**Who needs it and why**
- A university laboratory for arm therapy wants to test new controllers with people. It needs its first pair working soon and will keep changing it.
- Product: a linked pair of planar parallel haptic devices with bases. The patient holds the large one's handle. The small one leads it and is worked with one finger.

**Volume and price**
- One pair a year.
- A middle-priced laboratory instrument: smooth, play-free motion comes before low cost.

**Patient's unit**
- Field 250 x 150 mm, with at least 7 N continuously in any horizontal direction.
- Hand speed 1 m/s; position steps no coarser than 0.1 mm.
- Carries a resting hand (1 kg). Survives 100 N on the handle, downward or toward the body.
- Body within 300 x 450 mm, moving links and leads aside; 380 mm high with the handle.

**Finger unit**
- Field 60 x 40 mm, at least 0.3 N continuously.
- Carries a resting finger (0.1 kg); survives 20 N downward.
- Body within 150 x 150 x 150 mm, arms aside.

**Both**
- At most 12 kg together. They stand free on a table in normal use.
- Dry indoor room.
- Fed by the laboratory's bench supplies, 48 V 12.5 A and 24 V 10 A; 290 W at most.
- One emergency stop, movable to the operator's free hand, cuts all motor power. It survives a 150 N blow. Releasing it starts nothing, and one stuck contact must not defeat it.
- Fingers are kept out of the drives.
- The laboratory can take the drives out for service.

**Maker**
- A small instrument firm with machining, sheet-metal, printing and electronics benches, and outside suppliers for castings, mouldings, gears, springs, finishing and catalogue parts.

---

## What the hand asks of two legs

Each handle is held by two legs, each with a driven shoulder and a free elbow. I place the patient's field 175 to 325 mm ahead of the shoulder line. Its far corner then lies √(160² + 325²) = 362 mm from the opposite shoulder, which sets the reach.

The far corners also set the torque. The forearms meet there at only 52 degrees, so 7 N needs about 1.2 N m at a shoulder. Leaning is the strength case: 100 N down at full reach, taken as 50 N per leg.

| Choice | Taken | Alternative, and why it loses |
|---|---|---|
| Links | 153 and 238 mm | Two of 195.5 mm have the same total, but the least force in the field falls from 8.4 to about 4.8 N |
| Shoulders | 70 mm apart | One common axis gives 7.8 N and needs nested shafts |
| Large drive | Rope capstan, 7.3:1 | Direct drive with the same 0.2 N m motor gives 8.4 / 7.3 = 1.2 N; gears add backlash and friction |
| Small drive | Direct, 28 mN m | A reduction adds friction, and 0.3 N needs only about 20 mN m |

## Torque without backlash

A 48 V coreless motor gives 0.2 N m continuously, so the ratio must exceed 1.2 / 0.2 = 6. A 14 mm drum and a sector of 51.1 mm pitch radius give 7.3:

- Continuous torque: 0.2 x 7.3 = 1.46 N m.
- Peak at the amplifier's 5 A: 0.42 x 7.3 = 3.1 N m.
- At 1 m/s the shoulder turns at most 1 / (0.153 x 0.71) = 9.2 rad/s. The motor then runs at 640 of its 5500 rpm.
- 1000 encoder lines counted on four edges give 29,200 steps per shoulder turn. One step is 0.033 mm at the elbow, and under 0.07 mm at the ball anywhere in the field.

The 0.6 mm stainless rope takes about 4.9 turns round the drum and is set to 45 N. At a friction of 0.1 it holds 90 N x 21/23 x 0.0511 m = 4.2 N m, above the peak. At 3 N m its tight side carries 45 + 29 = 74 N of its 320 N. The sectors are 12 mm thick and lie at different heights, 3 mm apart, so they pass each other.

## Arms that fold and bear a leaning hand

The arms are carbon tubes, 14 mm outside and 12 inside, on bonded aluminium fittings. The elbow and handle pivots lie 7 mm beside the tubes' axes, so the elbows fold. The handle is a 35 mm ball, which a hand can hold from any side.

- **Tube:** 50 N x 354 mm / 124 mm³ = 143 MPa where the hub's spigot ends, against roughly 500 MPa for carbon twill.
- **Elbow bearings:** two flanged F606, 19.6 mm between centres, carry 50 x 238 / 19.6 = 607 N each, against a static rating of about 835 N.
- **Shoulder bearings:** two 6901, 49 mm apart, carry 50 x 385 / 49 = 393 N, against about 1460 N.

A 10 N resting hand lowers the ball by about 2 mm at full reach, if the tube's modulus is 60 GPa. I accept that for light arms.

## Keeping the legs out of trouble

The shoulders swing from 20 degrees inward to 120 outward, and end on rubber buffers. Outward, the tube meets one 86 mm from the shaft; this is also the homing position. Inward, a spoke of the sector meets another, 30 mm from the shaft. Keys back up the friction clamp in such a crash.

A straight elbow would leave the leg at dead centre. A heel on the elbow's eye therefore meets a polyurethane pad at 160 degrees. The field needs only 135, and 385 mm of reach remains.

## A finger must not bend the motor

A 20 N finger puts 10 N x 138 mm on each small shoulder. On a 3 mm motor shaft that is about 520 MPa. Each arm therefore sits on a hollow spindle with its own two bearings, 26.6 mm apart, which carry 10 x 138 / 26.6 = 52 N. A slit coupling inside the spindle brings it the motor's torque and no bending.

## Making one pair

At one a year no tooling pays. Pieces are cut from stock or bought. Milled pockets get round corners, and one hub, one elbow eye and one fork serve both sides, turned over.

| Pieces | Material | Process |
|---|---|---|
| Posts and rails | 6063-T6 slot profile, 30 x 30 | sawn |
| Runners | mild steel flat bar, 25 x 12, zinc-plated | sawn, drilled |
| Floor, rear panel | 5052-H32, 1 and 1.5 mm | laser cut |
| Plates, sectors, mounts, stop posts, link fittings, small links | 6061-T6 | milled |
| Pillars, legs, spacers, shaft caps, steady holder | 6061-T6 | turned |
| Stop brackets | 6061-T6 angle | sawn, drilled |
| Shoulder shafts, large pivots' pins | 42CrMo4, nickel-plated | turned |
| Drums | brass C360, nickel-plated | turned |
| Small spindles and feet, pivot caps | stainless 303 | turned |
| Ball; finger pad | acetal; acrylic | turned |
| Rope guard | clear polycarbonate, 1 mm | milled, bent hot |
| Two circuit boards | FR4 | board maker |

Motors, encoders, amplifiers, bearings, tubes, ropes, couplings, buffers, keys, corner brackets and the stop button are bought.

## Power, stop and leads

The 48 V rail feeds the large motors and the 24 V rail the small ones and the logic, each branch fused. Above 4 A at 48 V or 2 A at 24 V the soft start of a motor branch leaves it on a PTC until the power is switched on anew; the arms then go slack, and the logic runs on. The stop button has two contacts. Each holds one relay, and the relays lie in series in both motor rails, so either cuts all motor power. The computer reads both relays and then stops feeding a watchdog, which holds the amplifiers off after release. A 15 ohm resistor takes what the large motors give back.

No lead crosses a moving joint. The finger unit's leads are tied at its tower and at the frame. The stop button has a 2 m lead.

## Built as a deck that lifts out

1. Bond the tubes to their fittings in a jig.
2. Build the lower frame on a flat plate and screw the runners to its sides there, so that all stand level. Add the floor, amplifiers and carrier board, then the upper rails.
3. Build the deck aside: top plate, shafts, sectors, pillars, drive plate, motors, ropes, guard and buffers.
4. Lower it between the side rails, with 1 mm to spare each side, and fit its 18 screws.
5. Fit the rear panel, then the arms and ball.
6. Build the finger unit. Tighten its inner couplings on the motors' shafts only when the spindles stand on the base's bearings.

For service the motors' leads are taken off, and the deck comes out the same way. With the guard and rope off, four M4 screws free each motor downward with its mount and drum.

## Check against the brief

The model that follows still lacks the speed trip, covers, soles and circuit parts named below; all must be in before release.

| Target | Verdict |
|---|---|
| Patient's field 250 x 150, 7 N | 8.4 N at the far corners, before friction; that this takes under 1.4 N is to be measured |
| 1 m/s; 0.1 mm | Met: 640 rpm; under 0.07 mm |
| Finger field 60 x 40, 0.3 N | Met: about 0.41 N at its weakest place |
| Resting hand and finger | Met: 10 N on the ball puts 61 N on an elbow bearing that bears 835 N; 1 N on the pad puts 3 N on small ones that bear about 110 N |
| 100 N on the large handle | To be tested, downward with the frame free and toward the body with it clamped; downward, tube and bearings hold by the sums above if both legs share alike |
| 20 N on the pad, 150 N on the stop | To be tested |
| Large body | Met: 289 wide over the runners, 447 deep from their front ends to the cable gland, 331 high |
| Finger unit's body | Met: 108 x 130 x 128 |
| 12 kg | Met: the pieces add up to about 11 kg, 2 kg of it in the runners, which leaves 1 kg for leads and what is still lacking |
| 290 W | Met only if the cut-offs keep to a tenth, which has to be measured: unlimited, the motors could take up to 48 x 4.8 + 24 x 2.4 = 288 W in continuous use, with logic and short peaks on top. The soft starts' cut-offs, 4 A at 48 V and 2 A at 24 V, in the motors' branches only so that the logic is never starved, hold it to 1.1 x (192 + 48) + 24 = 288 W, with a tenth for their tolerance and 24 W for the logic behind its 1 A fuse; whether peaks in use open the soft starts, and so take all force from the arms, is to be tested |
| Stands free in normal use | Met for a resting hand; missed for patients who push, until the soles named below are proved; by the sums below 100 N down on the ball does not tip the frame; this, unclamped, and sliding are to be tested. The finger unit's field ends 4 mm inside its base, so a finger there can't tip it; whether it slides is open too, until tried |
| Stop functions | Planned in the circuit, whose relays, fuses, soft starts and brake resistor are not drawn; to be tested |
| Fingers out of the drives | Guard, rails and plate enclose the ropes; to be tested. Missed on the finger unit: its encoder couplings turn in the open, and need a cover round the tower |
| Drives out for service | Met: 18 screws free the deck, and four each large motor; the small ones come out once encoder plate, base and arms are off |
| Smooth, play-free motion | To be tested at both handles: the rope's tension keeps play out of the large drive, but the pivots' bearings have no preload |
| Price; first pair soon | Not costed or scheduled: quotes, delivery times and shop hours have to be gathered |

Weak spots that I accept, save where a change is named:

- **Standing.** On its rails alone the frame would tip at about 8.1 kg x 9.81 x 160 / 286 = 44 N down on the ball at full reach. Clamps can be forgotten, so two steel runners beside the lower side rails serve as feet and ballast. They reach 82 mm further forward and 12 mm further out, and weigh 2 kg together. Forward the frame then tips at about 9.81 x (8.1 x 242 + 2 x 212) / 204 = 115 N. Sideways, where the ball gets 262 mm from the middle, it tips at about 10.1 x 9.81 x 140 / 117 = 119 N. It still slides at roughly 30 N, so standing free is missed for patients who push and for peak forces: the runners need rubber soles, whose grip has to be proved, and until then bench clamps on their front ends.
- **Crashes.** The rope can slip on its drum, and the arms must then be homed again. A runaway at peak torque brings a pair of elbow bearings to an estimated 1.5 of 1.7 kN, which a crash test must confirm. Guarding the patient from a runaway is missed: a speed trip that needs neither the laboratory's controllers nor the motors' encoders must open the motor relays, and keep them open until it is reset by hand. How it senses the speed, and its threshold, have to be worked out, and the blow that the arms can still give the patient while they run on has to be tested.
- **No brakes, and no stops on the finger unit.** Its limits are kept by control only.
- **Open elbows.** They can still pinch a hand, so guarding the hand there is missed. Each needs a soft cover over the closing gap, thin enough to fold with the elbow to the 16 degrees at which the arms lie on their homing buffers. Its cut, its cloth and its fixing have to be worked out, and its drag on the handle has to be tested.

design.py (build123d, millimetres) builds the pieces and their assembly, and ends with product, the parts list, where each made piece names the folder of its shop programs. Part 1 of 4:

FILE: design.py
"""Master-slave pair of planar five-bar haptic devices: a rope-driven slave on an open frame, and a direct-drive master."""

import math

from build123d import *


# ---- Frame: slot profile 30 x 30, slot 8; its front face is y = 0
PROFILE = 30
PROFILE_R = 2
SLOT = 8.2
SLOT_LIP = 2.1
SLOT_ROOM = 16.5
SLOT_SIDE = 5.6
SLOT_DEPTH = 9
CORE_HOLE = 7.3
CORNER_HOLE = 4.2
CORNER_HOLE_AT = 11.6
CROSS_RAIL_L = 205
SIDE_RAIL_L = 285
POST_L = 250
FRAME_D = SIDE_RAIL_L + 2 * PROFILE
RAIL_X = (CROSS_RAIL_L + PROFILE) / 2
RAIL_Y = (PROFILE / 2, FRAME_D - PROFILE / 2)
MID_Y = FRAME_D / 2
GUSSET_LEG = 50
GUSSET_T = 7
GUSSET_W = 20
GUSSET_WEB = 30
GUSSET_HOLE_AT = 39
NUT_L, LEAF_L, LEAF_W, LEAF_T = 7.8, 6, 5, 0.3  # the leaf keeps a nut where it is put, also in a post
CONNECTOR_L = 34
CONNECTOR_SCREWS = (12, 24)  # from the post
RUNNER_L, RUNNER_H, RUNNER_T = 425, 25, 12  # steel bars beside the lower side rails: feet and ballast
RUNNER_AHEAD, RUNNER_PITCH = 82, 85  # they stand out ahead of the frame, so that 100 N down on the ball does not tip it
RUNNER_CBORE_D, RUNNER_CBORE = 10, 5

# ---- Floor and rear panel
FLOOR_T, PANEL_T = 1, 1.5
SHEET_W = 255
FLOOR_D = 335
FLOOR_Z = PROFILE + FLOOR_T
FLOOR_SCREW_X = 24
FLOOR_SCREW_Y = 40  # from the middle
PANEL_H = 94  # rear panel
PANEL_Z = 125
PANEL_SCREW_PITCH = 70
INLET_AT, INLET_HOLE = (-78, -22), 16.2
GLAND_AT, GLAND_HOLE = (-78, 22), 12.2  # for the stop button's lead
CLINCH_HOLE = 5.4
STANDOFF_D = 4.2

# ---- Top plate
PLATE_W = 260
PLATE_D = 335
PLATE_T = 6
TOP = POST_L + PLATE_T
DECK_SCREW_X = [49 * (k - 1.5) for k in range(4)]
DECK_SCREW_Y = [79 + 51 * k for k in range(5)]
SHOULDER_X, SHOULDER_Y = 35, 98
DRUM_X, DRUM_Y = 25, 157
STEADY_RECESS_D, STEADY_RECESS = 27, 1.5
OPENING_D = 22
SPARE_CIRCLE, SPARE_HOLES = 45, 8
DECK_POCKET, DECK_POCKET_R, DECK_POCKET_DEPTH, DECK_POCKET_PITCH, DECK_POCKET_Y = (64, 106), 12, 4.5, 69, 260  # lighten the unloaded rear
CORNER_POCKET, CORNER_POCKET_AT = (34, 66), (84, 65)  # and the front corners
PILLAR_AT = [(s * x, y) for x, y in ((96, 122), (79, 151), (52, 181), (20, 199)) for s in (-1, 1)] + [(SHOULDER_X, 71)]

# ---- Shoulder drive
SHOULDER_BEARING = (12, 24, 6, 15.8)  # 6901: bore, outside, width, inner ring
STEADY_BEARING = (8, 16, 5, 10.6)  # 688
BEARING_PROUD = 1
BEARING_LIP_D = 21
PILLAR_D, PILLAR_L = 8, 40
PILLAR_SPIGOT_D, PILLAR_PLAY, PILLAR_SPIGOT_L, PILLAR_THREAD = 6, 0.03, 3, 11
DRIVE_PLATE_T = 8
DRIVE_PLATE_EDGE, DRIVE_PLATE_FRONT = 5.5, (61, 61)  # the deck lifts out between the side rails with 1 to spare
WINDOW_D, WINDOW_AT, MID_WINDOW_L, MID_WINDOW_Y = 34, [(-67, 124), (67, 124)], 56, 106  # spanners reach the rope adjusters through them
DRIVE_PLATE_Z = POST_L - PILLAR_L - DRIVE_PLATE_T
SHAFT_D = 11.99
SHAFT_END = DRIVE_PLATE_Z - TOP + 0.8  # short of the inner ring's face, so that the end screw clamps the stack
SHAFT_CAP_T = 3
WAVE_OD, WAVE_ID, WAVE_T, WAVE_HIGH, WAVE_FREE = 23.6, 19.6, 0.3, 1.2, 2.2  # the lower outer ring slides, and this preloads both bearings
LOWER_SEAT_DEPTH = SHOULDER_BEARING[2] + WAVE_HIGH
SHAFT_THREAD, SHAFT_CENTRE_D = 12, 3
END_CHAMFER = 0.5
COLLAR_D = 14.5
HUB_BORE = 10
# Keys DIN 6885 B: side, length, depth in the shaft and in the hub. They carry a crash into the inward stop; the hub's clamp and the sector's set screw keep the drive free of play
HUB_KEY, SECTOR_KEY, KEY_CHAMFER = (3, 16, 1.8, 1.4), (4, 18, 2.5, 1.8), 0.2
SPACER_D, SPACER_BORE = 15.5, 12.2
SHORT_SPACER_L, LONG_SPACER_L = 8, 15
RATIO = 7.3
ROPE_D = 0.6
ROPE_TURNS = 5  # they hold 4 N m at a friction of 0.1, and slip in a crash long before the rope breaks
DRUM_D = 14  # at the rope's middle
GROOVE_LEAD, GROOVE_W, GROOVE_TURNS = 1, 0.65, 12
RELIEF_W, RELIEF_D = 1.5, 13.2
MOUNT_W, MOUNT_D, MOUNT_R, MOUNT_T = 40, 54, 5, 4  # a motor comes out downward with its mount and drum
MOUNT_BORE, MOUNT_SCREW_PITCH, SPIGOT_PLAY = 32, (26, 44), 0.03
MOTOR_Z = DRIVE_PLATE_Z - MOUNT_T
DRUM_Z = MOTOR_Z + 3
DRUM_SCREW_Z = 10
DRUM_BORE_DEPTH = 19
DRUM_NECK_D, DRUM_FLOAT, DRUM_CENTRE_D = 10.4, 0.5, 2  # the journal slides in its steady bearing, and the neck stays clear of it
SECTOR_R = RATIO * DRUM_D / 2 - ROPE_D / 2
SECTOR_T = 12
SECTOR_END = {-1: 106, 1: 90}  # where the rope leaves the rim; the inner end is the longer by the inward buffer's stroke
SECTOR_RIM = 5
SECTOR_HUB_R, SECTOR_BOSS_D, SECTOR_BOSS_H, SECTOR_SCREW_L = 12, 20, 8, 4  # the boss gives the key its length
SPOKE_W, SPOKE_ANGLES, SPOKE_FILLET = 6, (-74, -22), 3.5
STRIKER_W, STRIKER_ANGLE, STRIKER_BACK = 8, 55, 10  # the spoke that meets the inward buffer; its face lies this far behind the shaft
# Each end of the rope runs straight off the rim into a lug, and its ferrule bears on an adjusting screw; that is set to 45 N and locked by its nut
LUG_FROM, LUG_TO, LUG_H, LUG_THREAD, LUG_SLIT = 4, 15, 4.2, 8, 1  # the rope is laid in through the slits of lug, screw and nut
ADJUSTER_D, ADJUSTER_L, ADJUSTER_OUT, ADJUSTER_HEAD, ADJUSTER_AF, ADJUSTER_BORE, ADJUSTER_SLOT = 3, 10, 4, 2.5, 5, 1, 0.7
LOCK_NUT_AF, LOCK_NUT_H, FERRULE_D, FERRULE_L = 5.5, 1.8, 2.4, 4
ROPE_END_Z = ROPE_TURNS * GROOVE_LEAD / 2
STACK_TOP = TOP + BEARING_PROUD - SHOULDER_BEARING[2]
SECTOR_Z = {-1: STACK_TOP - SHORT_SPACER_L - SECTOR_T / 2, 1: STACK_TOP - LONG_SPACER_L - SECTOR_BOSS_H - SECTOR_T / 2}  # left above right
GROOVE_START = {s: z - GROOVE_TURNS * GROOVE_LEAD / 2 - DRUM_Z for s, z in SECTOR_Z.items()}
HOLDER_D, HOLDER_T, HOLDER_L, HOLDER_SPIGOT, HOLDER_BORE = 55, 3, 20.5, 1.2, 14  # hangs under the right opening, and steadies the short drum
STEADY_Z = {-1: TOP - STEADY_RECESS - STEADY_BEARING[2], 1: POST_L - HOLDER_L}
MOTOR_D, MOTOR_L = 38, 90
MOTOR_PILOT, MOTOR_CIRCLE, MOTOR_SHAFT, MOTOR_SHAFT_L, MOTOR_FLAT = 16, 22, 6, 20.5, 2.5
ENCODER_D, ENCODER_H, ENCODER_PLUG = 30, 12, 28

# ---- Slave links
PROXIMAL, DISTAL = 153, 238
LINK_Z = TOP + 17
TUBE_D, TUBE_BORE = 14, 12
CRANK = 7  # the pivots lie this far inside the tubes' axes, so that the elbows fold
SPIGOT_D, SPIGOT_L = 11.8, 22
GLUE_GROOVES, GLUE_GROOVE_W, GLUE_GROOVE_D = (6, 14), 1.5, 11
HUB_FRONT, HUB_BACK, HUB_W, HUB_H = 9, 11, 15, 17
HUB_SLIT = 1.5
HUB_SCREW_X, HUB_SCREW_Z = -7.6, 4.5
FITTING_L = 14  # from the pivot to the tube's end
FITTING_HEEL = 9
EYE_R, EYE_H, EYE_BOSS_D, EYE_FILLET = 6.5, 14, 8, 4.5
FORK_R, FORK_W, FORK_H, FORK_GAP = 10.5, 16, 25, 15.2
FORK_FLOOR, FORK_SLANT = 9, 40  # the gap's floor slants, so that the elbows fold until both arms lie on their buffers
ELBOW_SHUT, ELBOW_OPEN = 16, 160  # at 160 the eye's heel meets a pad in the fork
# The pad gives 3.4 at a runaway at peak torque: the elbow stays short of dead centre, and its bearings take 1.5 kN of the 1.7 that they bear
ELBOW_PAD_L, ELBOW_PAD_W, ELBOW_PAD_H, HEEL_RELIEF = 11, 7, 14, 3
ELBOW_PAD_LEVER = CRANK + (FORK_W - ELBOW_PAD_W) / 2
PIVOT_BEARING = (6, 17, 6, 8.7, 19, 1.2)  # F606: bore, outside, width, inner ring, flange and its thickness
FLANGE_RECESS_D, FLANGE_RECESS = PIVOT_BEARING[4] + 0.2, PIVOT_BEARING[5]
FLANGE_FLOAT = 0.3  # each flange stays this far off its seat, so that no scatter of the stack pulls through the balls
PIVOT_H = FORK_H + 2 * FLANGE_FLOAT
EYE_BOSS_H = PIVOT_H - 2 * PIVOT_BEARING[2]  # between the inner rings; the pin is screwed up while the bearings' compound is wet, with feelers between eye and ears
EYE_RECESS_D, EYE_RECESS = PIVOT_BEARING[1] + 1, 1  # clears the outer rings
PIN_D, PIN_HEAD_D, PIN_HEAD_H, PIN_STEP, PIN_THREAD = 5.99, 10, 1.2, 0.4, 8
PIN_L = PIVOT_H - 0.6  # short, so that the cap clamps the inner rings
CAP_H = 2.3
HANDLE_COLLAR_D, HANDLE_COLLAR_H = 15, 3.5
STEM_D, STEM_PLAY, STEM_L = 8, 0.04, 16
BALL_D, BALL_CENTRE, BALL_NECK_D, BALL_SCREW_Z, BALL_BORE_DEPTH = 35, 24, 14, 3.2, 18
BALL_Z = LINK_Z + PIVOT_H / 2 + HANDLE_COLLAR_H
PROXIMAL_TUBE_L = math.sqrt(PROXIMAL**2 - CRANK**2) - HUB_FRONT - FITTING_L
DISTAL_TUBE_L = DISTAL - 2 * FITTING_L
SWING = {-1: 55, 1: 54}  # the proximal tubes, outward from straight ahead
SWING_IN, SWING_OUT = -20, 120  # on the buffer under the deck and on the one above it
SWING_MID = (SWING_IN + SWING_OUT) / 2

# ---- Stops
STOP_AT = 86  # along the link
STOP_W, STOP_FOOT, STOP_H, STOP_T = 30, 35, 30, 4
STOP_SCREWS = (16, 28)
BUFFER_D, BUFFER_L, BUFFER_STUD = 20, 15, 10
# Inward, the sector meets a longer buffer of the same kind. It gives 10, or 19 degrees, at a runaway at peak torque, which puts 30 N m on the shaft
STOP_BUFFER_L, STOP_LEVER = 25, 30
STOP_POST_W, STOP_POST_T, STOP_POST_R, STOP_POST_HOLE_Z = 16, 10, 3.5, 7.5  # turned over for the right side
STOP_POST_SUNK, STOP_POST_PLAY = 2, 0.1  # both its ends stand in pockets of the plates
STOP_POST_L = PILLAR_L + 2 * STOP_POST_SUNK - STOP_POST_PLAY

# ---- Guard: with the upper rails and the top plate it closes the ropes in
GUARD_T, GUARD_BEND = 1, 2
GUARD_W, GUARD_FRONT, GUARD_REAR = 197, 34, 206  # the flat bottom
GUARD_LOW, GUARD_HIGH, GUARD_NOTCH, GUARD_CORNER = 17, 47, (112, 133), 1.5
GUARD_WINDOW, GUARD_SHAFT_HOLE = (2 * DRUM_X + MOUNT_W + 4, MOUNT_D + 6), 20
GUARD_SCREW_AT = [(s * x, y) for x, y in ((21, 72), (62, 158)) for s in (-1, 1)]

# ---- Master: its origin lies on the floor between its shoulders
MASTER = Location((-255, 197, 0), (0, 0, 2))
BASE_W, BASE_D, BASE_T = 108, 130, 6
FIELD_EDGE, FIELD_D, FIELD_DEPTH, FIELD_R = 4, 74, 0.4, 6
TOWER_W, TOWER_BACK, TOWER_FRONT = 51, 20, 29.5
TOWER_PILLAR_AT = [(x, y) for y in (15.5, -25) for x in (-21, 21)]  # the rear pair first
FRONT_POST_AT = (0, -21.5)
TOWER_PILLAR_D, TOWER_PILLAR_L, TOWER_THREAD = 8, 70, 10
LEG_L, FRONT_POST_D, FRONT_POST_THREAD = 25, 6, 8
LEG_SPIGOT_D, LEG_SPIGOT_L, LEG_PLAY, LEG_SEAT_DEPTH = 5, 1.5, 0.02, 1.6  # the legs line the base up with the motor plate
BASE_CBORE_D, BASE_CBORE = 6, 3.2
MOTOR_PLATE_T, ENCODER_PLATE_T, DRIVER_HOLE = 6, 5, 6
MOTOR_PLATE_Z = BASE_T + LEG_L
MASTER_MOTOR_Z = MOTOR_PLATE_Z + MOTOR_PLATE_T
ENCODER_PLATE_Z = MASTER_MOTOR_Z + TOWER_PILLAR_L
MASTER_X = 13
MASTER_MOTOR_D, MASTER_MOTOR_L, MASTER_PILOT, MASTER_CIRCLE = 25, 43.5, 10, 17
MASTER_SHAFT, MASTER_SHAFT_L, MASTER_FLAT = 3, 15, 1.2
MASTER_ENCODER_D, MASTER_ENCODER_H, MASTER_ENCODER_CAP, MASTER_ENCODER_PILOT, MASTER_ENCODER_CIRCLE = 18, 13, 3, 8, 13
MASTER_ENCODER_SEAMS = (2.5, 9.5)
COUPLING_D, COUPLING_L, COUPLING_Z, COUPLING_SCREWS = 15, 20, 83.5, (3.5, 16.5)
MASTER_PROXIMAL, MASTER_DISTAL = 63, 75
MASTER_LINK_Z = 20
ARM_H, ARM_ROOT_R, ARM_END_R = 13.8, 6.5, 5
ARM_HUB_R, ARM_HUB_FILLET, ARM_SCREW_Z = 9, 8, -2  # under the motor plate
ARM_POCKET_W, ARM_POCKET_L, ARM_WEB = 6, 44, 2
FINGER_W, FINGER_H, FINGER_TIP_H, FINGER_FLAT, FINGER_TIP_L = 10, 22, 12, 24, 12
ELBOW_SLOT_FLOOR, ELBOW_FOLD = 5.6, 35  # the slot's floor slants, so that the elbow folds this far
TONGUE_H = 5.4
MASTER_BEARING = (3, 7, 3, 4.3, 8.1, 0.8)  # F683
RING_OUT, END_PLAY = 0.4, 0.2  # the inner rings stand out on both sides, and need no shims
ELBOW_SLOT, TIP_SLOT = (height + 2 * (MASTER_BEARING[5] + RING_OUT) + END_PLAY for height in (ARM_H, TONGUE_H))
MASTER_PIN_D, MASTER_PIN_HOLE, MASTER_PIN_HEAD, MASTER_PIN_END = 2.99, 3, (5, 1), 1.7  # g6: the pins slide in dry, and come out again
PIN_RECESS_D = MASTER_PIN_HEAD[0] + 0.2
CLIP_GROOVE, CLIP_D, CLIP_T, CLIP_PLAY = 2.3, 6, 0.6, 0.04  # DIN 6799
PIN_END_PLAY = 0.2  # between fork and clip, with the pin pushed home
SPINDLE_BEARING = (6, 10, 3, 7, 11.2, 0.6)  # MF106; with an F683 in the base it takes the finger's load off the motor's shaft
# The spindle is a hollow barrel on a plugged-in foot. A flexible coupling inside it takes the motor's shaft, which touches nothing else and carries torque only
SPINDLE_D, SPINDLE_STEP_D, SPINDLE_MOUTH, SPINDLE_LIFT = 5.99, 7, 3.6, 0.2
BARREL_D, BARREL_BORE, BARREL_ROOF, BARREL_FLAT, BARREL_PLAY, SPINDLE_COLLAR_D = 12, 8.6, 2, 5.6, 0.01, 15
FOOT_FLANGE, FOOT_SPIGOT_L, FOOT_FLAT, FOOT_STUB_L, FOOT_SCREW_Z = 0.8, 4, 3.9, 4.5, 2.3
INNER_COUPLING_D, INNER_COUPLING_L, INNER_COUPLING_GAP, INNER_COUPLING_SCREWS, KEY_HOLE = 8, 14, 0.3, (1.75, 12.25), 2.4
HEAD_BEARING_Z = MOTOR_PLATE_Z - SPINDLE_BEARING[5]
FOOT_BEARING_Z = BASE_T + MASTER_BEARING[5] - MASTER_BEARING[2]
PAD_D, PAD_T, PAD_BOSS_D, PAD_H, PAD_BORE, PAD_BORE_DEPTH = 26, 3.5, 8, 7.5, 3.1, 4.8  # the pin stands on the hole's flat floor
MASTER_SWING, MASTER_IN, MASTER_OUT = 50, -5, 90

# ---- Electronics
BOARD_T = 1.6
BOARD_HOLE = 3.2
CARRIER_W, CARRIER_D, CARRIER_STANDOFF = 104, 130, 14
CARRIER_HOLES = [(x, y) for x in (-47, 47) for y in (-60, 60)]
CARRIER_ON_FLOOR = Location((-15, 106, 0), (0, 0, 9))
MODULE_W, MODULE_D, MODULE_AT, MODULE_ROW = 58, 17, (2, -27), 6
CARRIER_RIBBON_AT, CARRIER_SIGNAL_AT, CARRIER_SUPPLY_AT = (4, 54), (46, 18), (34, -57)
POWER_W, POWER_H, POWER_X, POWER_STANDOFF = 160, 80, 20, 10
POWER_HOLES = [(x, y) for x in (-75, -5, 75) for y in (-35, 35)]
# Each duty has a socket of its own kind, so that no plug fits where it would do harm: poles, pitch, depth, height over the plug
SOCKET_KINDS = {"Supply": (2, 5.08, 8.6, 22), "Inlet": (4, 5.08, 8.6, 22), "Amplifier": (2, 7.62, 8.6, 22), "Stop": (4, 3.81, 7.3, 19), "Logic": (2, 2, 4.5, 8), "Motor": (4, 2.5, 5.8, 10)}
POWER_SOCKETS = {"inlet": ("Inlet", (-66, -23)), "stop": ("Stop", (-68, 23)), "left amplifier": ("Amplifier", (-38, -34)), "right amplifier": ("Amplifier", (-19, -34)),
                 "logic": ("Logic", (60, -33)), "master motors": ("Motor", (-18, 34))}
ENCODER_SOCKETS = [(8.5 + 17.5 * k, 33) for k in range(4)]  # master left and right, slave left and right
POWER_RIBBON_AT = (23, -33)
SMALL_AMPLIFIER_W, SMALL_AMPLIFIER_D, SMALL_AMPLIFIER_AT, SMALL_AMPLIFIER_ROW = 27, 36, [(30, 0), (62, 0)], 15
AMPLIFIER_W, AMPLIFIER_L, AMPLIFIER_H, AMPLIFIER_FLANGE, AMPLIFIER_HOLE_PITCH = 75.5, 115, 24, 3, 107
AMPLIFIER_X, AMPLIFIER_Y, TERMINAL_X, TERMINAL_H = 60, 255, 31, 15
SOCKET_H = 14
STOP_BOX_W, STOP_BOX_H, STOP_LID_H, STOP_BOX_WALL, STOP_GLAND_Z = 56, 48, 14, 2.5, 14
STOP_BOX_AT = (240, 282)  # put away; its 2 m lead lets it stand under the free hand of whoever works the ball or the master
STOP_LEAD_D, GLAND_L, GLAND_THREAD, COIL_AT, COIL_R, COIL_TURNS = 5, 18, 8, (70, 470), 65, 3
BUNDLE_D, FRAME_TIE_Y, TOWER_TIE_Z = 9, 252, 68  # the master's leads are tied at both ends
TIE_W, TIE_T, TIE_HEAD, TIE_HOLE, TIE_EYE_T = 4.8, 1.3, (8, 10.6, 5.6), 5.3, 1.9
SMALL_TIE_W, SMALL_TIE_T, SMALL_TIE_HEAD = 2.5, 1, (4.6, 3.8, 4.6)

# ---- Threads and fasteners; set screws and all screws on moving links go in with medium threadlocker
PITCH = {2: 0.4, 3: 0.5, 4: 0.7, 5: 0.8, 6: 1, 12: 1.5}
CLEARANCE = {2: 2.4, 3: 3.4, 4: 4.5, 5: 5.5, 6: 6.6}
CAP_HEAD = {2: (3.8, 1.5), 3: (5.5, 2.5), 4: (7, 3), 5: (8.5, 4)}  # diameter, key
SMALL_KEY = {2: 1.3, 3: 2, 4: 2.5, 5: 3, 6: 4}
SUNK = 0.1  # countersunk heads lie this far under the face
LEAD_IN, SMALL_LEAD_IN = 0.3, 0.2  # the smaller leaves a land for the narrow flanges of the master's bearings
BOND = 0.02  # play of a seat that is bonded with retaining compound; a press would take the clearance out of such thin rings
SHOULDER_SEAT, STEADY_SEAT, PIVOT_SEAT, MASTER_SEAT, SPINDLE_SEAT = (ring[1] + BOND for ring in (SHOULDER_BEARING, STEADY_BEARING, PIVOT_BEARING, MASTER_BEARING, SPINDLE_BEARING))
JOURNAL_D = STEADY_BEARING[0] - 0.01

UP = (Align.CENTER, Align.CENTER, Align.MIN)
DOWN = (Align.CENTER, Align.CENTER, Align.MAX)
SIDES = (-1, 1)  # left, right
X, Y, Z = Vector(1, 0, 0), Vector(0, 1, 0), Vector(0, 0, 1)
FLIP = Rot(180, 0, 0)


def polar(r, angle, z=0):
    return Vector(r * math.cos(math.radians(angle)), r * math.sin(math.radians(angle)), z)


def heading(a, b):
    return math.degrees(math.atan2(b.Y - a.Y, b.X - a.X))


def apex(left, right, length):
    """Where two links of one length meet in front of their elbows."""
    half = (right - left) / 2
    return left + half + half.cross(Z).normalized() * math.sqrt(length**2 - half.length**2)


def seat(at, out, along=None):
    return Plane(origin=at, x_dir=along, z_dir=out).location


def sink_d(d):
    return 2.24 * d + 2 * SUNK


def countersunk(d, depth, hole=None):
    CounterSinkHole((hole or CLEARANCE[d]) / 2, sink_d(d) / 2, depth, 90)


def tapped(d, depth):
    """A blind thread, with its core drilled three pitches further."""
    Cylinder(d / 2, depth, align=DOWN, mode=Mode.SUBTRACT)
    Cylinder((d - PITCH[d]) / 2, depth + 3 * PITCH[d], align=DOWN, mode=Mode.SUBTRACT)


def half_section(*points):
    """The outline (radius, height) of a turned piece."""
    with BuildSketch(Plane.XZ) as section:
        with BuildLine():
            Polyline(*points, close=True)
        make_face()
    return section.sketch


def round_edges(part, radius, z):
    return [e for e in part.edges().filter_by(GeomType.CIRCLE) if abs(e.radius - radius) < 0.01 and abs(e.arc_center.Z - z) < 0.01]


def inside_corners(sketch):
    return [v for v in sketch.vertices() if sum(sketch.face().is_inside(Vector(v) + polar(0.1, a)) for a in range(5, 360, 10)) > 19]


def keyway(key, bore, length):
    """Through a hub, toward +x."""
    Box(bore / 2 + key[3], key[0], length, align=(Align.MIN, Align.CENTER, Align.CENTER), mode=Mode.SUBTRACT)


# ================================================================ Frame


def slot_outline():
    """The slot in the upper face, from its left lip round to its right."""
    face, room = PROFILE / 2, SLOT_ROOM / 2
    half = [(SLOT / 2, face), (SLOT / 2, face - SLOT_LIP), (room, face - SLOT_LIP), (room, face - SLOT_SIDE), (room - SLOT_DEPTH + SLOT_SIDE, face - SLOT_DEPTH)]
    return [(-x, y) for x, y in half] + half[::-1]


def profile_section():
    with BuildSketch() as section:
        RectangleRounded(PROFILE, PROFILE, PROFILE_R)
        with PolarLocations(0, 4):
            Polygon(*slot_outline(), align=None, mode=Mode.SUBTRACT)
        Circle(CORE_HOLE / 2, mode=Mode.SUBTRACT)
        with GridLocations(2 * CORNER_HOLE_AT, 2 * CORNER_HOLE_AT, 2, 2):
            Circle(CORNER_HOLE / 2, mode=Mode.SUBTRACT)
    return section.sketch


def make_profile(length):
    section = profile_section()
    with BuildPart() as profile:
        extrude(section, amount=length / 2, both=True)
    return profile.part


def make_post():
    return make_profile(POST_L)


def make_cross_rail():
    return make_profile(CROSS_RAIL_L)


def make_side_rail():
    return make_profile(SIDE_RAIL_L)


def make_gusset():
    wall = GUSSET_T / 2
    with BuildPart() as gusset:
        with BuildSketch():
            Polygon((0, 0), (GUSSET_LEG, 0), (GUSSET_LEG, GUSSET_T), (GUSSET_WEB, GUSSET_T), (GUSSET_T, GUSSET_WEB), (GUSSET_T, GUSSET_LEG), (0, GUSSET_LEG), align=None)
            Polygon((wall, wall), (GUSSET_WEB - 1, wall), (wall, GUSSET_WEB - 1), align=None, mode=Mode.SUBTRACT)
            with Locations(Location((GUSSET_T + 0.5, GUSSET_T + 0.5), 45)):  # open screw port
                Circle(4.2)
                Rectangle(6, 5, align=(Align.MAX, Align.CENTER))
                Circle(2.1, mode=Mode.SUBTRACT)
                Rectangle(5, 2.5, align=(Align.MIN, Align.CENTER), mode=Mode.SUBTRACT)
        extrude(amount=GUSSET_W / 2, both=True)
        with Locations(seat((GUSSET_HOLE_AT, GUSSET_T, 0), Y), seat((GUSSET_T, GUSSET_HOLE_AT, 0), X)):
            Hole(CLEARANCE[5] / 2, GUSSET_T)
    return gusset.part


def slot_bar(length):
    """What fills the slot: a head under the lips, and a neck between them."""
    with BuildPart(mode=Mode.PRIVATE) as bar:
        with BuildSketch(Plane.YZ):
            Polygon((-8, 0), (-8, -2.4), (-6.2, -4.2), (6.2, -4.2), (8, -2.4), (8, 0), (3.9, 0), (3.9, 1.6), (-3.9, 1.6), (-3.9, 0), align=None)
        extrude(amount=length / 2, both=True)
    return bar.part


def make_hammer_nut():
    """Its leaf stands on the slot's floor, and presses the nut against the lips."""
    root, back, floor = NUT_L / 2, -4.2, SLOT_LIP - SLOT_DEPTH
    with BuildPart() as nut:
        add(slot_bar(NUT_L))
        Hole(2.5)
        with BuildSketch(Plane.XZ):
            Polygon((root - 1, back), (root + LEAF_L - 2, floor), (root + LEAF_L, floor), (root + LEAF_L, floor + LEAF_T), (root + LEAF_L - 2, floor + LEAF_T), (root - 1, back + LEAF_T), align=None)
        extrude(amount=LEAF_W / 2, both=True)
    return nut.part


def make_slot_connector():
    with BuildPart() as connector:
        with Locations((-CONNECTOR_L / 2, 0)):
            add(slot_bar(CONNECTOR_L))
        with Locations(*[(-x, 0) for x in CONNECTOR_SCREWS]):
            Hole(2.5)
    return connector.part


# Each corner that has a gusset: the corner, the way along the rail, the way along the post
CORNERS = [corner for z, up in ((PROFILE, Z), (POST_L - PROFILE, -Z)) for corner in
           [(Vector(s * CROSS_RAIL_L / 2, y, z), X * -s, up) for y in RAIL_Y for s in SIDES] +
           [(Vector(x, MID_Y + s * SIDE_RAIL_L / 2, z), Y * -s, up) for x in (-RAIL_X, RAIL_X) for s in SIDES]]
# Where screws go into the slots: z out of the profile's face, x along the slot
RAIL_SEATS = [seat(at + along * GUSSET_HOLE_AT, up, along) for at, along, up in CORNERS]
POST_SEATS = [seat(at + up * GUSSET_HOLE_AT, along, up) for at, along, up in CORNERS]
FLOOR_SEATS = [seat((s * FLOOR_SCREW_X, y, PROFILE), Z, X) for y in RAIL_Y for s in SIDES] + [seat((x, MID_Y + s * FLOOR_SCREW_Y, PROFILE), Z, Y) for x in (-RAIL_X, RAIL_X) for s in SIDES]
DECK_SEATS = [seat((x, y, POST_L), Z, X) for y in RAIL_Y for x in DECK_SCREW_X] + [seat((x, y, POST_L), Z, Y) for x in (-RAIL_X, RAIL_X) for y in DECK_SCREW_Y]
PANEL_SEATS = [seat((x, FRAME_D, PANEL_Z + s * PANEL_SCREW_PITCH / 2), Y, Z) for x in (-RAIL_X, RAIL_X) for s in SIDES]
TIE_SEAT = seat((-RAIL_X, FRAME_TIE_Y, POST_L - PROFILE), -Z, Y)
RUNNER = {s: seat((s * (RAIL_X + PROFILE / 2), RUNNER_L / 2 - RUNNER_AHEAD, PROFILE / 2), X * s, Y * s) for s in SIDES}
RUNNER_SEATS = [RUNNER[s] * Pos(k * RUNNER_PITCH, 0, 0) for s in SIDES for k in (-1, 0, 1)]
NUT_SEATS = RAIL_SEATS + FLOOR_SEATS + DECK_SEATS + POST_SEATS + PANEL_SEATS + [TIE_SEAT] + RUNNER_SEATS
CONNECTOR_SEATS = [seat((CROSS_RAIL_L / 2, SLOT_LIP, z), -Y, X) for z in (PROFILE / 2, POST_L - PROFILE / 2)]


def plan(places):
    return [(p.position.X, p.position.Y) for p in places]


CARRIER_FEET = plan(CARRIER_ON_FLOOR * Pos(*at) for at in CARRIER_HOLES)
AMPLIFIER_FEET = [(s * AMPLIFIER_X, AMPLIFIER_Y + e * AMPLIFIER_HOLE_PITCH / 2) for s in SIDES for e in SIDES]
POWER_FEET = [(POWER_X + x, y) for x, y in POWER_HOLES]


def make_runner():
    """z = 0 bears on the side rail, and y = 0 is the height of its slot; one piece serves both sides, turned round."""
    with BuildPart() as runner:
        with Locations((0, (RUNNER_H - PROFILE) / 2, 0)):
            Box(RUNNER_L, RUNNER_H, RUNNER_T, align=UP)
        chamfer(runner.edges(), END_CHAMFER)
        with Locations(*[(k * RUNNER_PITCH, 0, RUNNER_T) for k in (-1, 0, 1)]):
            CounterBoreHole(CLEARANCE[5] / 2, RUNNER_CBORE_D / 2, RUNNER_CBORE, RUNNER_T)
    return runner.part


def make_floor():
    beside = GUSSET_W / 2 + 1  # the corner notches clear posts and gussets by 1
    x, y = RAIL_X, MID_Y - PROFILE / 2
    reach = PROFILE / 2 + GUSSET_LEG + 1
    quarter = [(SHEET_W / 2, y - reach), (x - beside, y - reach), (x - beside, y - 2 * beside), (x - 2 * beside, y - beside), (x - reach, y - beside), (x - reach, FLOOR_D / 2)]
    half = quarter + [(-a, b) for a, b in quarter[::-1]]
    with BuildPart() as floor:
        with BuildSketch() as sheet:
            with Locations((0, MID_Y)):
                Polygon(*half, *[(-a, -b) for a, b in half], align=None)
            fillet(sheet.vertices(), 1.5)
            for d, places in ((CLEARANCE[5], plan(FLOOR_SEATS)), (CLINCH_HOLE, AMPLIFIER_FEET), (STANDOFF_D, CARRIER_FEET)):
                with Locations(*places):
                    Circle(d / 2, mode=Mode.SUBTRACT)
        extrude(amount=FLOOR_T)
    return floor.part


def make_rear_panel():
    with BuildPart() as panel:
        with BuildSketch():
            RectangleRounded(SHEET_W, PANEL_H, 3)
            with GridLocations(2 * RAIL_X, PANEL_SCREW_PITCH, 2, 2):
                Circle(CLEARANCE[5] / 2, mode=Mode.SUBTRACT)
            for d, places in ((INLET_HOLE, [INLET_AT]), (GLAND_HOLE, [GLAND_AT]), (STANDOFF_D, POWER_FEET)):
                with Locations(*places):
                    Circle(d / 2, mode=Mode.SUBTRACT)
        extrude(amount=PANEL_T)
    return panel.part


# ================================================================ Deck and shoulder drives

SHOULDER = {s: Vector(s * SHOULDER_X, SHOULDER_Y, 0) for s in SIDES}
DRUM = {s: Vector(s * DRUM_X, DRUM_Y, 0) for s in SIDES}
DRUM_DISTANCE = (DRUM[1] - SHOULDER[1]).length
SECTOR_SCREW_ANGLE = 270 - SWING_MID - heading(SHOULDER[-1], DRUM[-1])  # at mid swing the sector faces its drum
ROPE_CROSSING = math.degrees(math.acos((RATIO + 1) * DRUM_D / 2 / DRUM_DISTANCE))
# A stop's origin: the foot of its upright's front face; x runs back from the link
STOP = {s: Pos(SHOULDER[s] + polar(STOP_AT, 270 + s * SWING_OUT, TOP)) * Rot(0, 0, 270 + s * (SWING_OUT + 90)) * Pos(TUBE_D / 2 + BUFFER_L, 0, 0) for s in SIDES}
STOP_FEET = [STOP[s] * Pos(x, 0, 0) for s in SIDES for x in STOP_SCREWS]
STRIKER_AT_STOP = heading(SHOULDER[-1], DRUM[-1]) + SWING_MID - SWING_IN + STRIKER_ANGLE
# A stop post's origin: its middle; its buffer stands toward -y
STOP_POST = {s: Pos(SHOULDER[s] + Z * (POST_L - (PILLAR_L + STOP_POST_PLAY) / 2)) * Rot(0, 0, 90 + s * (90 - STRIKER_AT_STOP)) * Rot(90 + 90 * s, 0, 0)
             * Pos(STOP_LEVER, STOP_BUFFER_L - STRIKER_BACK + STOP_POST_T / 2, 0) for s in SIDES}
SPARE_AT = [tuple(DRUM[1] + polar(SPARE_CIRCLE / 2, 360 * k / SPARE_HOLES))[:2] for k in range(SPARE_HOLES)]
HOLDER_SCREW_AT = [polar(SPARE_CIRCLE / 2, 45 + 90 * k) for k in range(4)]
MOTOR_SCREW_AT = [polar(MOTOR_CIRCLE / 2, 60 * k) for k in range(6)]
MOUNT_SCREW_AT = [Vector(a * MOUNT_SCREW_PITCH[0] / 2, b * MOUNT_SCREW_PITCH[1] / 2) for a in SIDES for b in SIDES]
MOUNT_FEET = [DRUM[s] + at for s in SIDES for at in MOUNT_SCREW_AT]


def deck_pockets():
    with BuildSketch() as pockets:
        with Locations((0, DECK_POCKET_Y)):
            with GridLocations(DECK_POCKET_PITCH, 0, 3, 1):
                RectangleRounded(*DECK_POCKET, DECK_POCKET_R)
        with Locations(*[(s * CORNER_POCKET_AT[0], CORNER_POCKET_AT[1]) for s in SIDES]):
            RectangleRounded(*CORNER_POCKET, DECK_POCKET_R)
    return pockets.sketch


def post_pockets():
    with BuildSketch() as pockets:
        with Locations(*[seat((p.position.X, p.position.Y, 0), Z, Plane(p).x_dir) for p in STOP_POST.values()]):
            RectangleRounded(STOP_POST_W + STOP_POST_PLAY, STOP_POST_T + STOP_POST_PLAY, STOP_POST_R)
    return pockets.sketch


def make_top_plate():
    seat_depth, pockets, posts = SHOULDER_BEARING[2] - BEARING_PROUD, deck_pockets(), post_pockets()
    with BuildPart() as plate:
        with BuildSketch():
            with Locations((0, MID_Y)):
                RectangleRounded(PLATE_W, PLATE_D, 1)
        extrude(amount=PLATE_T)
        extrude(pockets, amount=DECK_POCKET_DEPTH, mode=Mode.SUBTRACT)
        extrude(posts, amount=STOP_POST_SUNK, mode=Mode.SUBTRACT)
        with Locations((0, 0, PLATE_T)):
            with Locations(*plan(DECK_SEATS)):
                countersunk(5, PLATE_T)
            with Locations(*PILLAR_AT):
                countersunk(4, PLATE_T, PILLAR_SPIGOT_D)
            with Locations(*SHOULDER.values()):  # seats for bearings 6901
                CounterBoreHole(BEARING_LIP_D / 2, SHOULDER_SEAT / 2, seat_depth, PLATE_T)
            with Locations(DRUM[-1]):  # seat for bearing 688
                CounterBoreHole(STEADY_SEAT / 2, STEADY_RECESS_D / 2, STEADY_RECESS, PLATE_T)
            with Locations(DRUM[1]):
                Hole(OPENING_D / 2, PLATE_T)
            with Locations(*SPARE_AT, *plan(STOP_FEET)):  # M4
                Hole(2, PLATE_T)
        chamfer(round_edges(plate, SHOULDER_SEAT / 2, PLATE_T) + round_edges(plate, STEADY_SEAT / 2, PLATE_T - STEADY_RECESS), LEAD_IN)
    return plate.part


def mid_window():
    with BuildSketch() as window:
        with Locations((0, MID_WINDOW_Y)):
            SlotOverall(MID_WINDOW_L, WINDOW_D, rotation=90)
    return window.sketch


def make_drive_plate():
    right, window, posts = [DRIVE_PLATE_FRONT, *PILLAR_AT[1:8:2]], mid_window(), Pos(0, 0, DRIVE_PLATE_T) * post_pockets()
    with BuildPart() as plate:
        with BuildSketch():
            Polygon(*right, *[(-x, y) for x, y in right[::-1]], align=None)
            offset(amount=DRIVE_PLATE_EDGE)
            add(window, mode=Mode.SUBTRACT)
            with Locations(*WINDOW_AT):
                Circle(WINDOW_D / 2, mode=Mode.SUBTRACT)
        extrude(amount=DRIVE_PLATE_T)
        with Locations(*[seat((x, y, 0), -Z) for x, y in PILLAR_AT]):
            countersunk(4, DRIVE_PLATE_T, PILLAR_SPIGOT_D)
        extrude(posts, amount=-STOP_POST_SUNK, mode=Mode.SUBTRACT)
        with Locations(*GUARD_SCREW_AT):  # M3
            Hole(1.5)
        with Locations(*[seat(at, -Z) for at in SHOULDER.values()]):  # seats for bearings 6901 and their wave washers
            CounterBoreHole(BEARING_LIP_D / 2, SHOULDER_SEAT / 2, LOWER_SEAT_DEPTH, DRIVE_PLATE_T)
        with Locations(*DRUM.values()):
            Hole(MOUNT_BORE / 2)
        with Locations(*MOUNT_FEET):  # M4
            Hole(2)
        chamfer(round_edges(plate, SHOULDER_SEAT / 2, 0) + round_edges(plate, MOUNT_BORE / 2, 0), LEAD_IN)
    return plate.part


def mount_outline():
    with BuildSketch() as outline:
        RectangleRounded(MOUNT_W, MOUNT_D, MOUNT_R)
    return outline.sketch


def make_motor_mount():
    """z = 0 bears on the drive plate's underside."""
    outline = mount_outline()
    with BuildPart() as mount:
        extrude(outline, amount=-MOUNT_T)
        Cylinder((MOUNT_BORE - SPIGOT_PLAY) / 2, MOUNT_T, align=UP)
        Hole(MOTOR_PILOT / 2)  # motor flange: pilot 16, six M3 on a circle of 22
        with Locations(*MOTOR_SCREW_AT):
            Hole(CLEARANCE[3] / 2)
        with Locations(*MOUNT_SCREW_AT):
            Hole(CLEARANCE[4] / 2)
        chamfer(round_edges(mount, MOTOR_PILOT / 2, -MOUNT_T), LEAD_IN)
    return mount.part


def make_steady_holder():
    """z = 0 bears on the top plate's underside."""
    spigot = (OPENING_D - SPIGOT_PLAY) / 2
    with BuildPart() as holder:
        revolve(half_section((0, -HOLDER_L), (OPENING_D / 2, -HOLDER_L), (OPENING_D / 2, -HOLDER_T), (HOLDER_D / 2, -HOLDER_T), (HOLDER_D / 2, 0),
                             (spigot, 0), (spigot, HOLDER_SPIGOT), (0, HOLDER_SPIGOT)), Axis.Z)
        with Locations(seat(Z * -HOLDER_L, -Z)):  # seat for bearing 688
            CounterBoreHole(HOLDER_BORE / 2, STEADY_SEAT / 2, STEADY_BEARING[2], HOLDER_L + HOLDER_SPIGOT)
        with Locations(*HOLDER_SCREW_AT):
            Hole(CLEARANCE[4] / 2)
        chamfer(round_edges(holder, STEADY_SEAT / 2, -HOLDER_L) + round_edges(holder, spigot, HOLDER_SPIGOT), LEAD_IN)
    return holder.part


def make_pillar():
    spigot = (PILLAR_SPIGOT_D - PILLAR_PLAY) / 2
    end = PILLAR_L / 2 + PILLAR_SPIGOT_L
    with BuildPart() as pillar:
        Cylinder(PILLAR_D / 2, PILLAR_L)
        Cylinder(spigot, 2 * end)
        chamfer(round_edges(pillar, spigot, end) + round_edges(pillar, spigot, -end), LEAD_IN)
        with Locations(seat(Z * end, Z), seat(Z * -end, -Z)):
            tapped(4, PILLAR_THREAD)
    return pillar.part


SHAFT_COLLAR_TOP = LINK_Z - HUB_H / 2 - TOP
SHAFT_TOP = LINK_Z + HUB_H / 2 - TOP
SHAFT_NECK_D = HUB_BORE - 0.02
SECTOR_KEY_Z = {s: z + s * SECTOR_BOSS_H / 2 - TOP for s, z in SECTOR_Z.items()}
HUB_KEY_FLOOR, SECTOR_KEY_FLOOR = HUB_BORE / 2 - HUB_KEY[2], SHOULDER_BEARING[0] / 2 - SECTOR_KEY[2]


def shaft_keyways():
    """Their floors: the hub's runs out at the shaft's end, and the sector's takes its key at either height."""
    ways = ((HUB_KEY[0], HUB_KEY_FLOOR, LINK_Z - TOP - HUB_KEY[1] / 2, SHAFT_TOP + HUB_KEY[0]),
            (SECTOR_KEY[0], SECTOR_KEY_FLOOR, SECTOR_KEY_Z[1] - SECTOR_KEY[1] / 2, SECTOR_KEY_Z[-1] + SECTOR_KEY[1] / 2))
    floors = []
    for width, floor, low, high in ways:
        with BuildSketch(Plane(origin=(floor, 0, (low + high) / 2), x_dir=Z, z_dir=X)) as way:
            SlotCenterToCenter(high - low, width)
        floors.append(way.sketch)
    return floors


def make_shoulder_shaft():
    keyways = shaft_keyways()
    with BuildPart() as shaft:
        revolve(half_section((0, SHAFT_END), (SHAFT_D / 2, SHAFT_END), (SHAFT_D / 2, BEARING_PROUD), (COLLAR_D / 2, BEARING_PROUD), (COLLAR_D / 2, SHAFT_COLLAR_TOP),
                             (SHAFT_NECK_D / 2, SHAFT_COLLAR_TOP), (SHAFT_NECK_D / 2, SHAFT_TOP), (SHAFT_CENTRE_D / 2, SHAFT_TOP), (0, SHAFT_TOP - SHAFT_CENTRE_D / 2)), Axis.Z)
        chamfer(round_edges(shaft, SHAFT_D / 2, SHAFT_END) + round_edges(shaft, SHAFT_NECK_D / 2, SHAFT_TOP), END_CHAMFER)
        for floor in keyways:
            extrude(floor, amount=COLLAR_D / 2, mode=Mode.SUBTRACT)
        with Locations(seat(Z * SHAFT_END, -Z)):
            tapped(5, SHAFT_THREAD)
    return shaft.part


def make_sleeve(outside, bore, length):
    with BuildPart() as sleeve:
        Cylinder(outside / 2, length, align=UP)
        Hole(bore / 2)
    return sleeve.part


def make_short_spacer():
    return make_sleeve(SPACER_D, SPACER_BORE, SHORT_SPACER_L)


def make_long_spacer():
    return make_sleeve(SPACER_D, SPACER_BORE, LONG_SPACER_L)


def make_shaft_cap():
    return make_sleeve(SPACER_D, CLEARANCE[5], SHAFT_CAP_T)


def make_wave_washer():
    """Three waves, at the working height."""
    rise = (WAVE_HIGH - WAVE_T) / 2
    edges = [Edge.make_spline([polar(d / 2, a, rise + rise * math.cos(math.radians(3 * a))) for a in range(0, 360, 10)], periodic=True) for d in (WAVE_ID, WAVE_OD)]
    with BuildPart() as washer:
        extrude(Face.make_surface_from_curves(*edges), amount=WAVE_T, dir=(0, 0, 1))
    return washer.part


def stop_post_outline():
    with BuildSketch() as outline:
        RectangleRounded(STOP_POST_W, STOP_POST_T, STOP_POST_R)
    return outline.sketch


def make_stop_post():
    outline = stop_post_outline()
    with BuildPart() as post:
        extrude(outline, amount=STOP_POST_L / 2, both=True)
        chamfer(post.edges().group_by(Axis.Z)[0] + post.edges().group_by(Axis.Z)[-1], SMALL_LEAD_IN)
        with Locations(seat((0, 0, STOP_POST_HOLE_Z), Y)):  # M6
            Hole(3)
    return post.part


# The guard's flanges: the middle of the bottom's edge with x outward, the width and the height
GUARD_FLANGES = [(Location((0, y, 0), (0, 0, turn)), GUARD_W - 2 * GUARD_CORNER, height) for y, turn, height in ((GUARD_FRONT, 270, GUARD_LOW), (GUARD_REAR, 90, GUARD_HIGH))]
GUARD_FLANGES += [(Location((s * GUARD_W / 2, (a + b) / 2, 0), (0, 0, 90 - 90 * s)), b - a, GUARD_LOW)
                  for s in SIDES for a, b in ((GUARD_FRONT + GUARD_CORNER, GUARD_NOTCH[0]), (GUARD_NOTCH[1], GUARD_REAR - GUARD_CORNER))]

def guard_bottom():
    with BuildSketch() as bottom:
        with Locations((0, (GUARD_FRONT + GUARD_REAR) / 2)):
            Rectangle(GUARD_W, GUARD_REAR - GUARD_FRONT)
        with Locations((0, DRUM_Y)):  # it slides down over the motors
            RectangleRounded(*GUARD_WINDOW, MOUNT_R, mode=Mode.SUBTRACT)
        for d, places in ((GUARD_SHAFT_HOLE, SHOULDER.values()), (CLEARANCE[3], GUARD_SCREW_AT)):
            with Locations(*places):
                Circle(d / 2, mode=Mode.SUBTRACT)
    return bottom.sketch


def flange_section(height):
    outer = GUARD_BEND + GUARD_T
    with BuildSketch(Plane.XZ) as section:
        with Locations((0, outer)):
            Circle(outer)
            Circle(GUARD_BEND, mode=Mode.SUBTRACT)
            Rectangle(outer, outer, align=(Align.MIN, Align.MAX), mode=Mode.INTERSECT)
        with Locations((GUARD_BEND, outer)):
            Rectangle(GUARD_T, height - outer, align=(Align.MIN, Align.MIN))
    return section.sketch


def make_guard():
    bottom, sections = guard_bottom(), [(place * flange_section(height), width) for place, width, height in GUARD_FLANGES]
    with BuildPart() as guard:
        extrude(bottom, amount=GUARD_T)
        for section, width in sections:
            extrude(section, amount=width / 2, both=True)
    return guard.part


# Where the rope's two ends leave the rim: x outward, z on along the rope
ROPE_ENDS = [Rot(0, 0, e * SECTOR_END[e]) * seat((SECTOR_R + ROPE_D / 2, 0, -e * ROPE_END_Z), Y * e, X) for e in SIDES]


def sector_outline():
    inner, middle = SECTOR_R - SECTOR_RIM, SECTOR_R - SECTOR_RIM / 2
    with BuildSketch() as web:
        Circle(SECTOR_R)
        Circle(inner, mode=Mode.SUBTRACT)
        Polygon((0, 0), *[polar(2 * SECTOR_R, a) for a in (-SECTOR_END[-1], 0, SECTOR_END[1])], align=None, mode=Mode.INTERSECT)
        for e, along in zip(SIDES, (Align.MAX, Align.MIN)):
            with Locations(Rot(0, 0, e * SECTOR_END[e]) * Pos(inner, 0)):
                Rectangle(SECTOR_RIM, LUG_TO, align=(Align.MIN, along))
                with Locations((SECTOR_RIM, e * LUG_FROM)):
                    Rectangle(LUG_H, LUG_TO - LUG_FROM, align=(Align.MIN, along))
        with Locations(*[Rot(0, 0, a) for a in SPOKE_ANGLES]):
            Rectangle(middle, SPOKE_W, align=(Align.MIN, Align.CENTER))
        Circle(SECTOR_HUB_R)
        with Locations(Rot(0, 0, STRIKER_ANGLE) * Pos(SPOKE_W / 2, -STRIKER_BACK)):
            Rectangle(inner - SPOKE_W / 2, STRIKER_W, align=(Align.MIN, Align.MAX))
        fillet(inside_corners(web), SPOKE_FILLET)
    return web.sketch


def make_sector():
    outline, bore, low = sector_outline(), SHOULDER_BEARING[0], -SECTOR_T / 2 - SECTOR_BOSS_H
    with BuildPart() as sector:
        extrude(outline, amount=SECTOR_T / 2, both=True)
        Cylinder(SECTOR_BOSS_D / 2, -low, align=DOWN)
        Hole(bore / 2)
        chamfer([e for z in (low, SECTOR_T / 2) for e in round_edges(sector, bore / 2, z)], LEAD_IN)
        with Locations(Rot(0, 0, SECTOR_SCREW_ANGLE)):
            keyway(SECTOR_KEY, bore, -2 * low)
            with Locations(seat(X * SECTOR_HUB_R, X)):  # M4, onto the key
                Cylinder(2, SECTOR_HUB_R, align=DOWN, mode=Mode.SUBTRACT)
        with Locations(*ROPE_ENDS):
            with Locations((0, 0, LUG_TO)):
                tapped(ADJUSTER_D, LUG_THREAD)
            with Locations((-ROPE_D / 2, 0)):
                Box(2 * LUG_H, LUG_SLIT, LUG_TO, align=(Align.MIN, Align.CENTER, Align.MIN), mode=Mode.SUBTRACT)
    return sector.part


def drum_groove():
    """One turn of the rope's groove, right-handed, from z = 0 at +x."""
    with BuildPart(mode=Mode.PRIVATE) as turn:
        with BuildLine():
            path = Helix(GROOVE_LEAD, GROOVE_LEAD, DRUM_D / 2)
        with BuildSketch(Plane.XZ):
            with Locations((DRUM_D / 2, 0)):
                Rectangle(ROPE_D, GROOVE_W)
        sweep(path=path, is_frenet=True)
    return turn.part


def make_drum(side):
    start = GROOVE_START[side]
    end = start + GROOVE_TURNS * GROOVE_LEAD
    r, neck, top = DRUM_D / 2, STEADY_Z[side] - DRUM_Z - DRUM_FLOAT, STEADY_Z[side] - DRUM_Z + STEADY_BEARING[2]
    journal = [(DRUM_NECK_D / 2, end), (DRUM_NECK_D / 2, neck), (JOURNAL_D / 2, neck), (JOURNAL_D / 2, top - END_CHAMFER), (JOURNAL_D / 2 - END_CHAMFER, top),
               (DRUM_CENTRE_D / 2, top), (0, top - DRUM_CENTRE_D / 2)]
    with BuildPart() as drum:
        revolve(half_section((0, 0), (r, 0), (r, start - RELIEF_W), (RELIEF_D / 2, start - RELIEF_W), (RELIEF_D / 2, start), (r, start), (r, end - END_CHAMFER),
                             (r - END_CHAMFER, end), *journal), Axis.Z)
        groove = drum_groove()
        for k in range(-1, GROOVE_TURNS + 1):
            with Locations((0, 0, start + k * GROOVE_LEAD)):
                add(groove, mode=Mode.SUBTRACT)
        Cylinder(MOTOR_SHAFT / 2, DRUM_BORE_DEPTH, align=UP, mode=Mode.SUBTRACT)
        chamfer(round_edges(drum, MOTOR_SHAFT / 2, 0), LEAD_IN)
        with Locations(seat((r, 0, DRUM_SCREW_Z), X)):  # M3
            Cylinder(1.5, r, align=DOWN, mode=Mode.SUBTRACT)
    return drum.part


def make_long_drum():
    return make_drum(-1)


def make_short_drum():
    return make_drum(1)


def lay(runs):
    return [Solid.sweep(Face(Wire.make_circle(ROPE_D / 2, Plane(run @ 0, z_dir=run % 0))), run) for run in runs]


def make_rope(side):
    """The working length: along the sector's rim, five times round the drum, and on along the rim; the drum lies along +x."""
    turned = side * (SWING[side] - SWING_MID)
    rim, wrap, drum, arcs = SECTOR_R + ROPE_D / 2, ROPE_TURNS - ROPE_CROSSING / 180, X * DRUM_DISTANCE, 4 * ROPE_TURNS

    def coil(f):
        return drum + polar(DRUM_D / 2, 180 + ROPE_CROSSING + 360 * wrap * f, wrap * GROOVE_LEAD * (f - 0.5))

    runs = [Edge.make_three_point_arc(*[coil((k + f) / arcs) for f in (0, 0.5, 1)]) for k in range(arcs)]
    for e in SIDES:
        on_rim = [polar(rim, a, -e * ROPE_END_Z) for a in (e * ROPE_CROSSING, e * 45, e * SECTOR_END[-side * e] + turned)]
        runs += [Edge.make_line(coil((1 - e) / 2), on_rim[0]), Edge.make_three_point_arc(*on_rim)]
    return Compound(lay(runs))


def make_rope_end():
    """What rides on the sector: straight from the rim through the adjuster to the crimped ferrule."""
    free = LUG_TO + ADJUSTER_OUT + ADJUSTER_HEAD
    with BuildPart() as end:
        Cylinder(ROPE_D / 2, free, align=UP)
        with Locations((0, 0, free)):
            Cylinder(FERRULE_D / 2, FERRULE_L, align=UP)
    return end.part


def rope_slot():
    """Turned away from the lug's slit once the rope is in."""
    Box(ADJUSTER_SLOT, LOCK_NUT_AF, 3 * ADJUSTER_L, align=(Align.CENTER, Align.MIN, Align.CENTER), mode=Mode.SUBTRACT)


def make_rope_adjuster():
    with BuildPart() as adjuster:
        with BuildSketch():
            RegularPolygon(ADJUSTER_AF / 2, 6, major_radius=False)
        extrude(amount=ADJUSTER_HEAD)
        Cylinder(ADJUSTER_D / 2, ADJUSTER_L, align=DOWN)
        Hole(ADJUSTER_BORE / 2)
        rope_slot()
    return adjuster.part


def make_adjuster_nut():
    with BuildPart() as nut:
        add(make_nut(ADJUSTER_D, LOCK_NUT_AF, LOCK_NUT_H))
        rope_slot()
    return nut.part


def make_motor_can(d, length, pilot, shaft):
    """A DC motor's case: the flange is z = 0, the shaft points up."""
    with BuildPart(mode=Mode.PRIVATE) as can:
        Cylinder(d / 2, length, align=DOWN)
        chamfer(can.edges().filter_by(GeomType.CIRCLE), 0.5)
        Cylinder(pilot / 2 - 0.01, 1.5, align=UP)
        with Locations((0, 0, -length / 2)):
            Cylinder(0.35 * d + 0.5, length - 16 + 0.1, mode=Mode.SUBTRACT)  # room for the winding
        Hole(shaft / 2 + 0.02)
    return can.part


def make_rotor(d, length, shaft, front, rear, flat):
    with BuildPart() as rotor:
        with Locations((0, 0, front)):
            Cylinder(shaft / 2 - 0.005, front + length + rear, align=DOWN)
        with Locations((0, 0, -length / 2)):
            Cylinder(0.35 * d, length - 16)
        with Locations((flat, 0, 4)):
            Box(shaft, shaft, front, align=(Align.MIN, Align.CENTER, Align.MIN), mode=Mode.SUBTRACT)
    return rotor.part


def make_shoulder_motor():
    with BuildPart() as motor:
        add(make_motor_can(MOTOR_D, MOTOR_L, MOTOR_PILOT, MOTOR_SHAFT))
        with Locations(*MOTOR_SCREW_AT):
            Cylinder(1.5, 5.5, align=DOWN, mode=Mode.SUBTRACT)
        with Locations((0, MOTOR_D / 2, 6 - MOTOR_L)):  # brush terminals
            Box(10, 6, 5)
    return motor.part


def make_shoulder_rotor():
    return make_rotor(MOTOR_D, MOTOR_L, MOTOR_SHAFT, MOTOR_SHAFT_L, ENCODER_H - 3, MOTOR_FLAT)


def make_shoulder_encoder():
    with BuildPart() as encoder:
        with BuildSketch():
            Circle(ENCODER_D / 2)
            Rectangle(18, ENCODER_PLUG, align=(Align.CENTER, Align.MIN))  # read head and keyed plug
        extrude(amount=-ENCODER_H)
        Cylinder(ENCODER_D / 2 - 1.5, ENCODER_H - 1.5, align=DOWN, mode=Mode.SUBTRACT)
    return encoder.part


def make_code_wheel():
    with BuildPart() as wheel:
        Cylinder(5, 6, align=DOWN)
        Cylinder(ENCODER_D / 2 - 2.5, 0.6, align=DOWN)
        Hole(MOTOR_SHAFT / 2 - 0.005)
    return wheel.part


def make_stop_bracket():
    with BuildPart() as bracket:
        with BuildSketch(Plane.XZ):
            Polygon((0, 0), (STOP_FOOT, 0), (STOP_FOOT, STOP_T), (STOP_T, STOP_T), (STOP_T, STOP_H), (0, STOP_H), align=None)
        extrude(amount=STOP_W / 2, both=True)
        with Locations(*[(x, 0, STOP_T) for x in STOP_SCREWS]):
            Hole(CLEARANCE[4] / 2, STOP_T)
        with Locations(seat((0, 0, LINK_Z - TOP), -X)):
            Hole(CLEARANCE[6] / 2, STOP_T)
    return bracket.part


def make_buffer(length):
    with BuildPart() as buffer:
        with Locations((0, 0, 2)):
            Cylinder(BUFFER_D / 2, length - 2, align=UP)
        fillet(buffer.edges().group_by(Axis.Z)[-1], 1)
    return buffer.part


def make_buffer_stud():
    with BuildPart() as stud:
        Cylinder(BUFFER_D / 2, 2, align=UP)
        Cylinder(3, BUFFER_STUD, align=DOWN)
    return stud.part
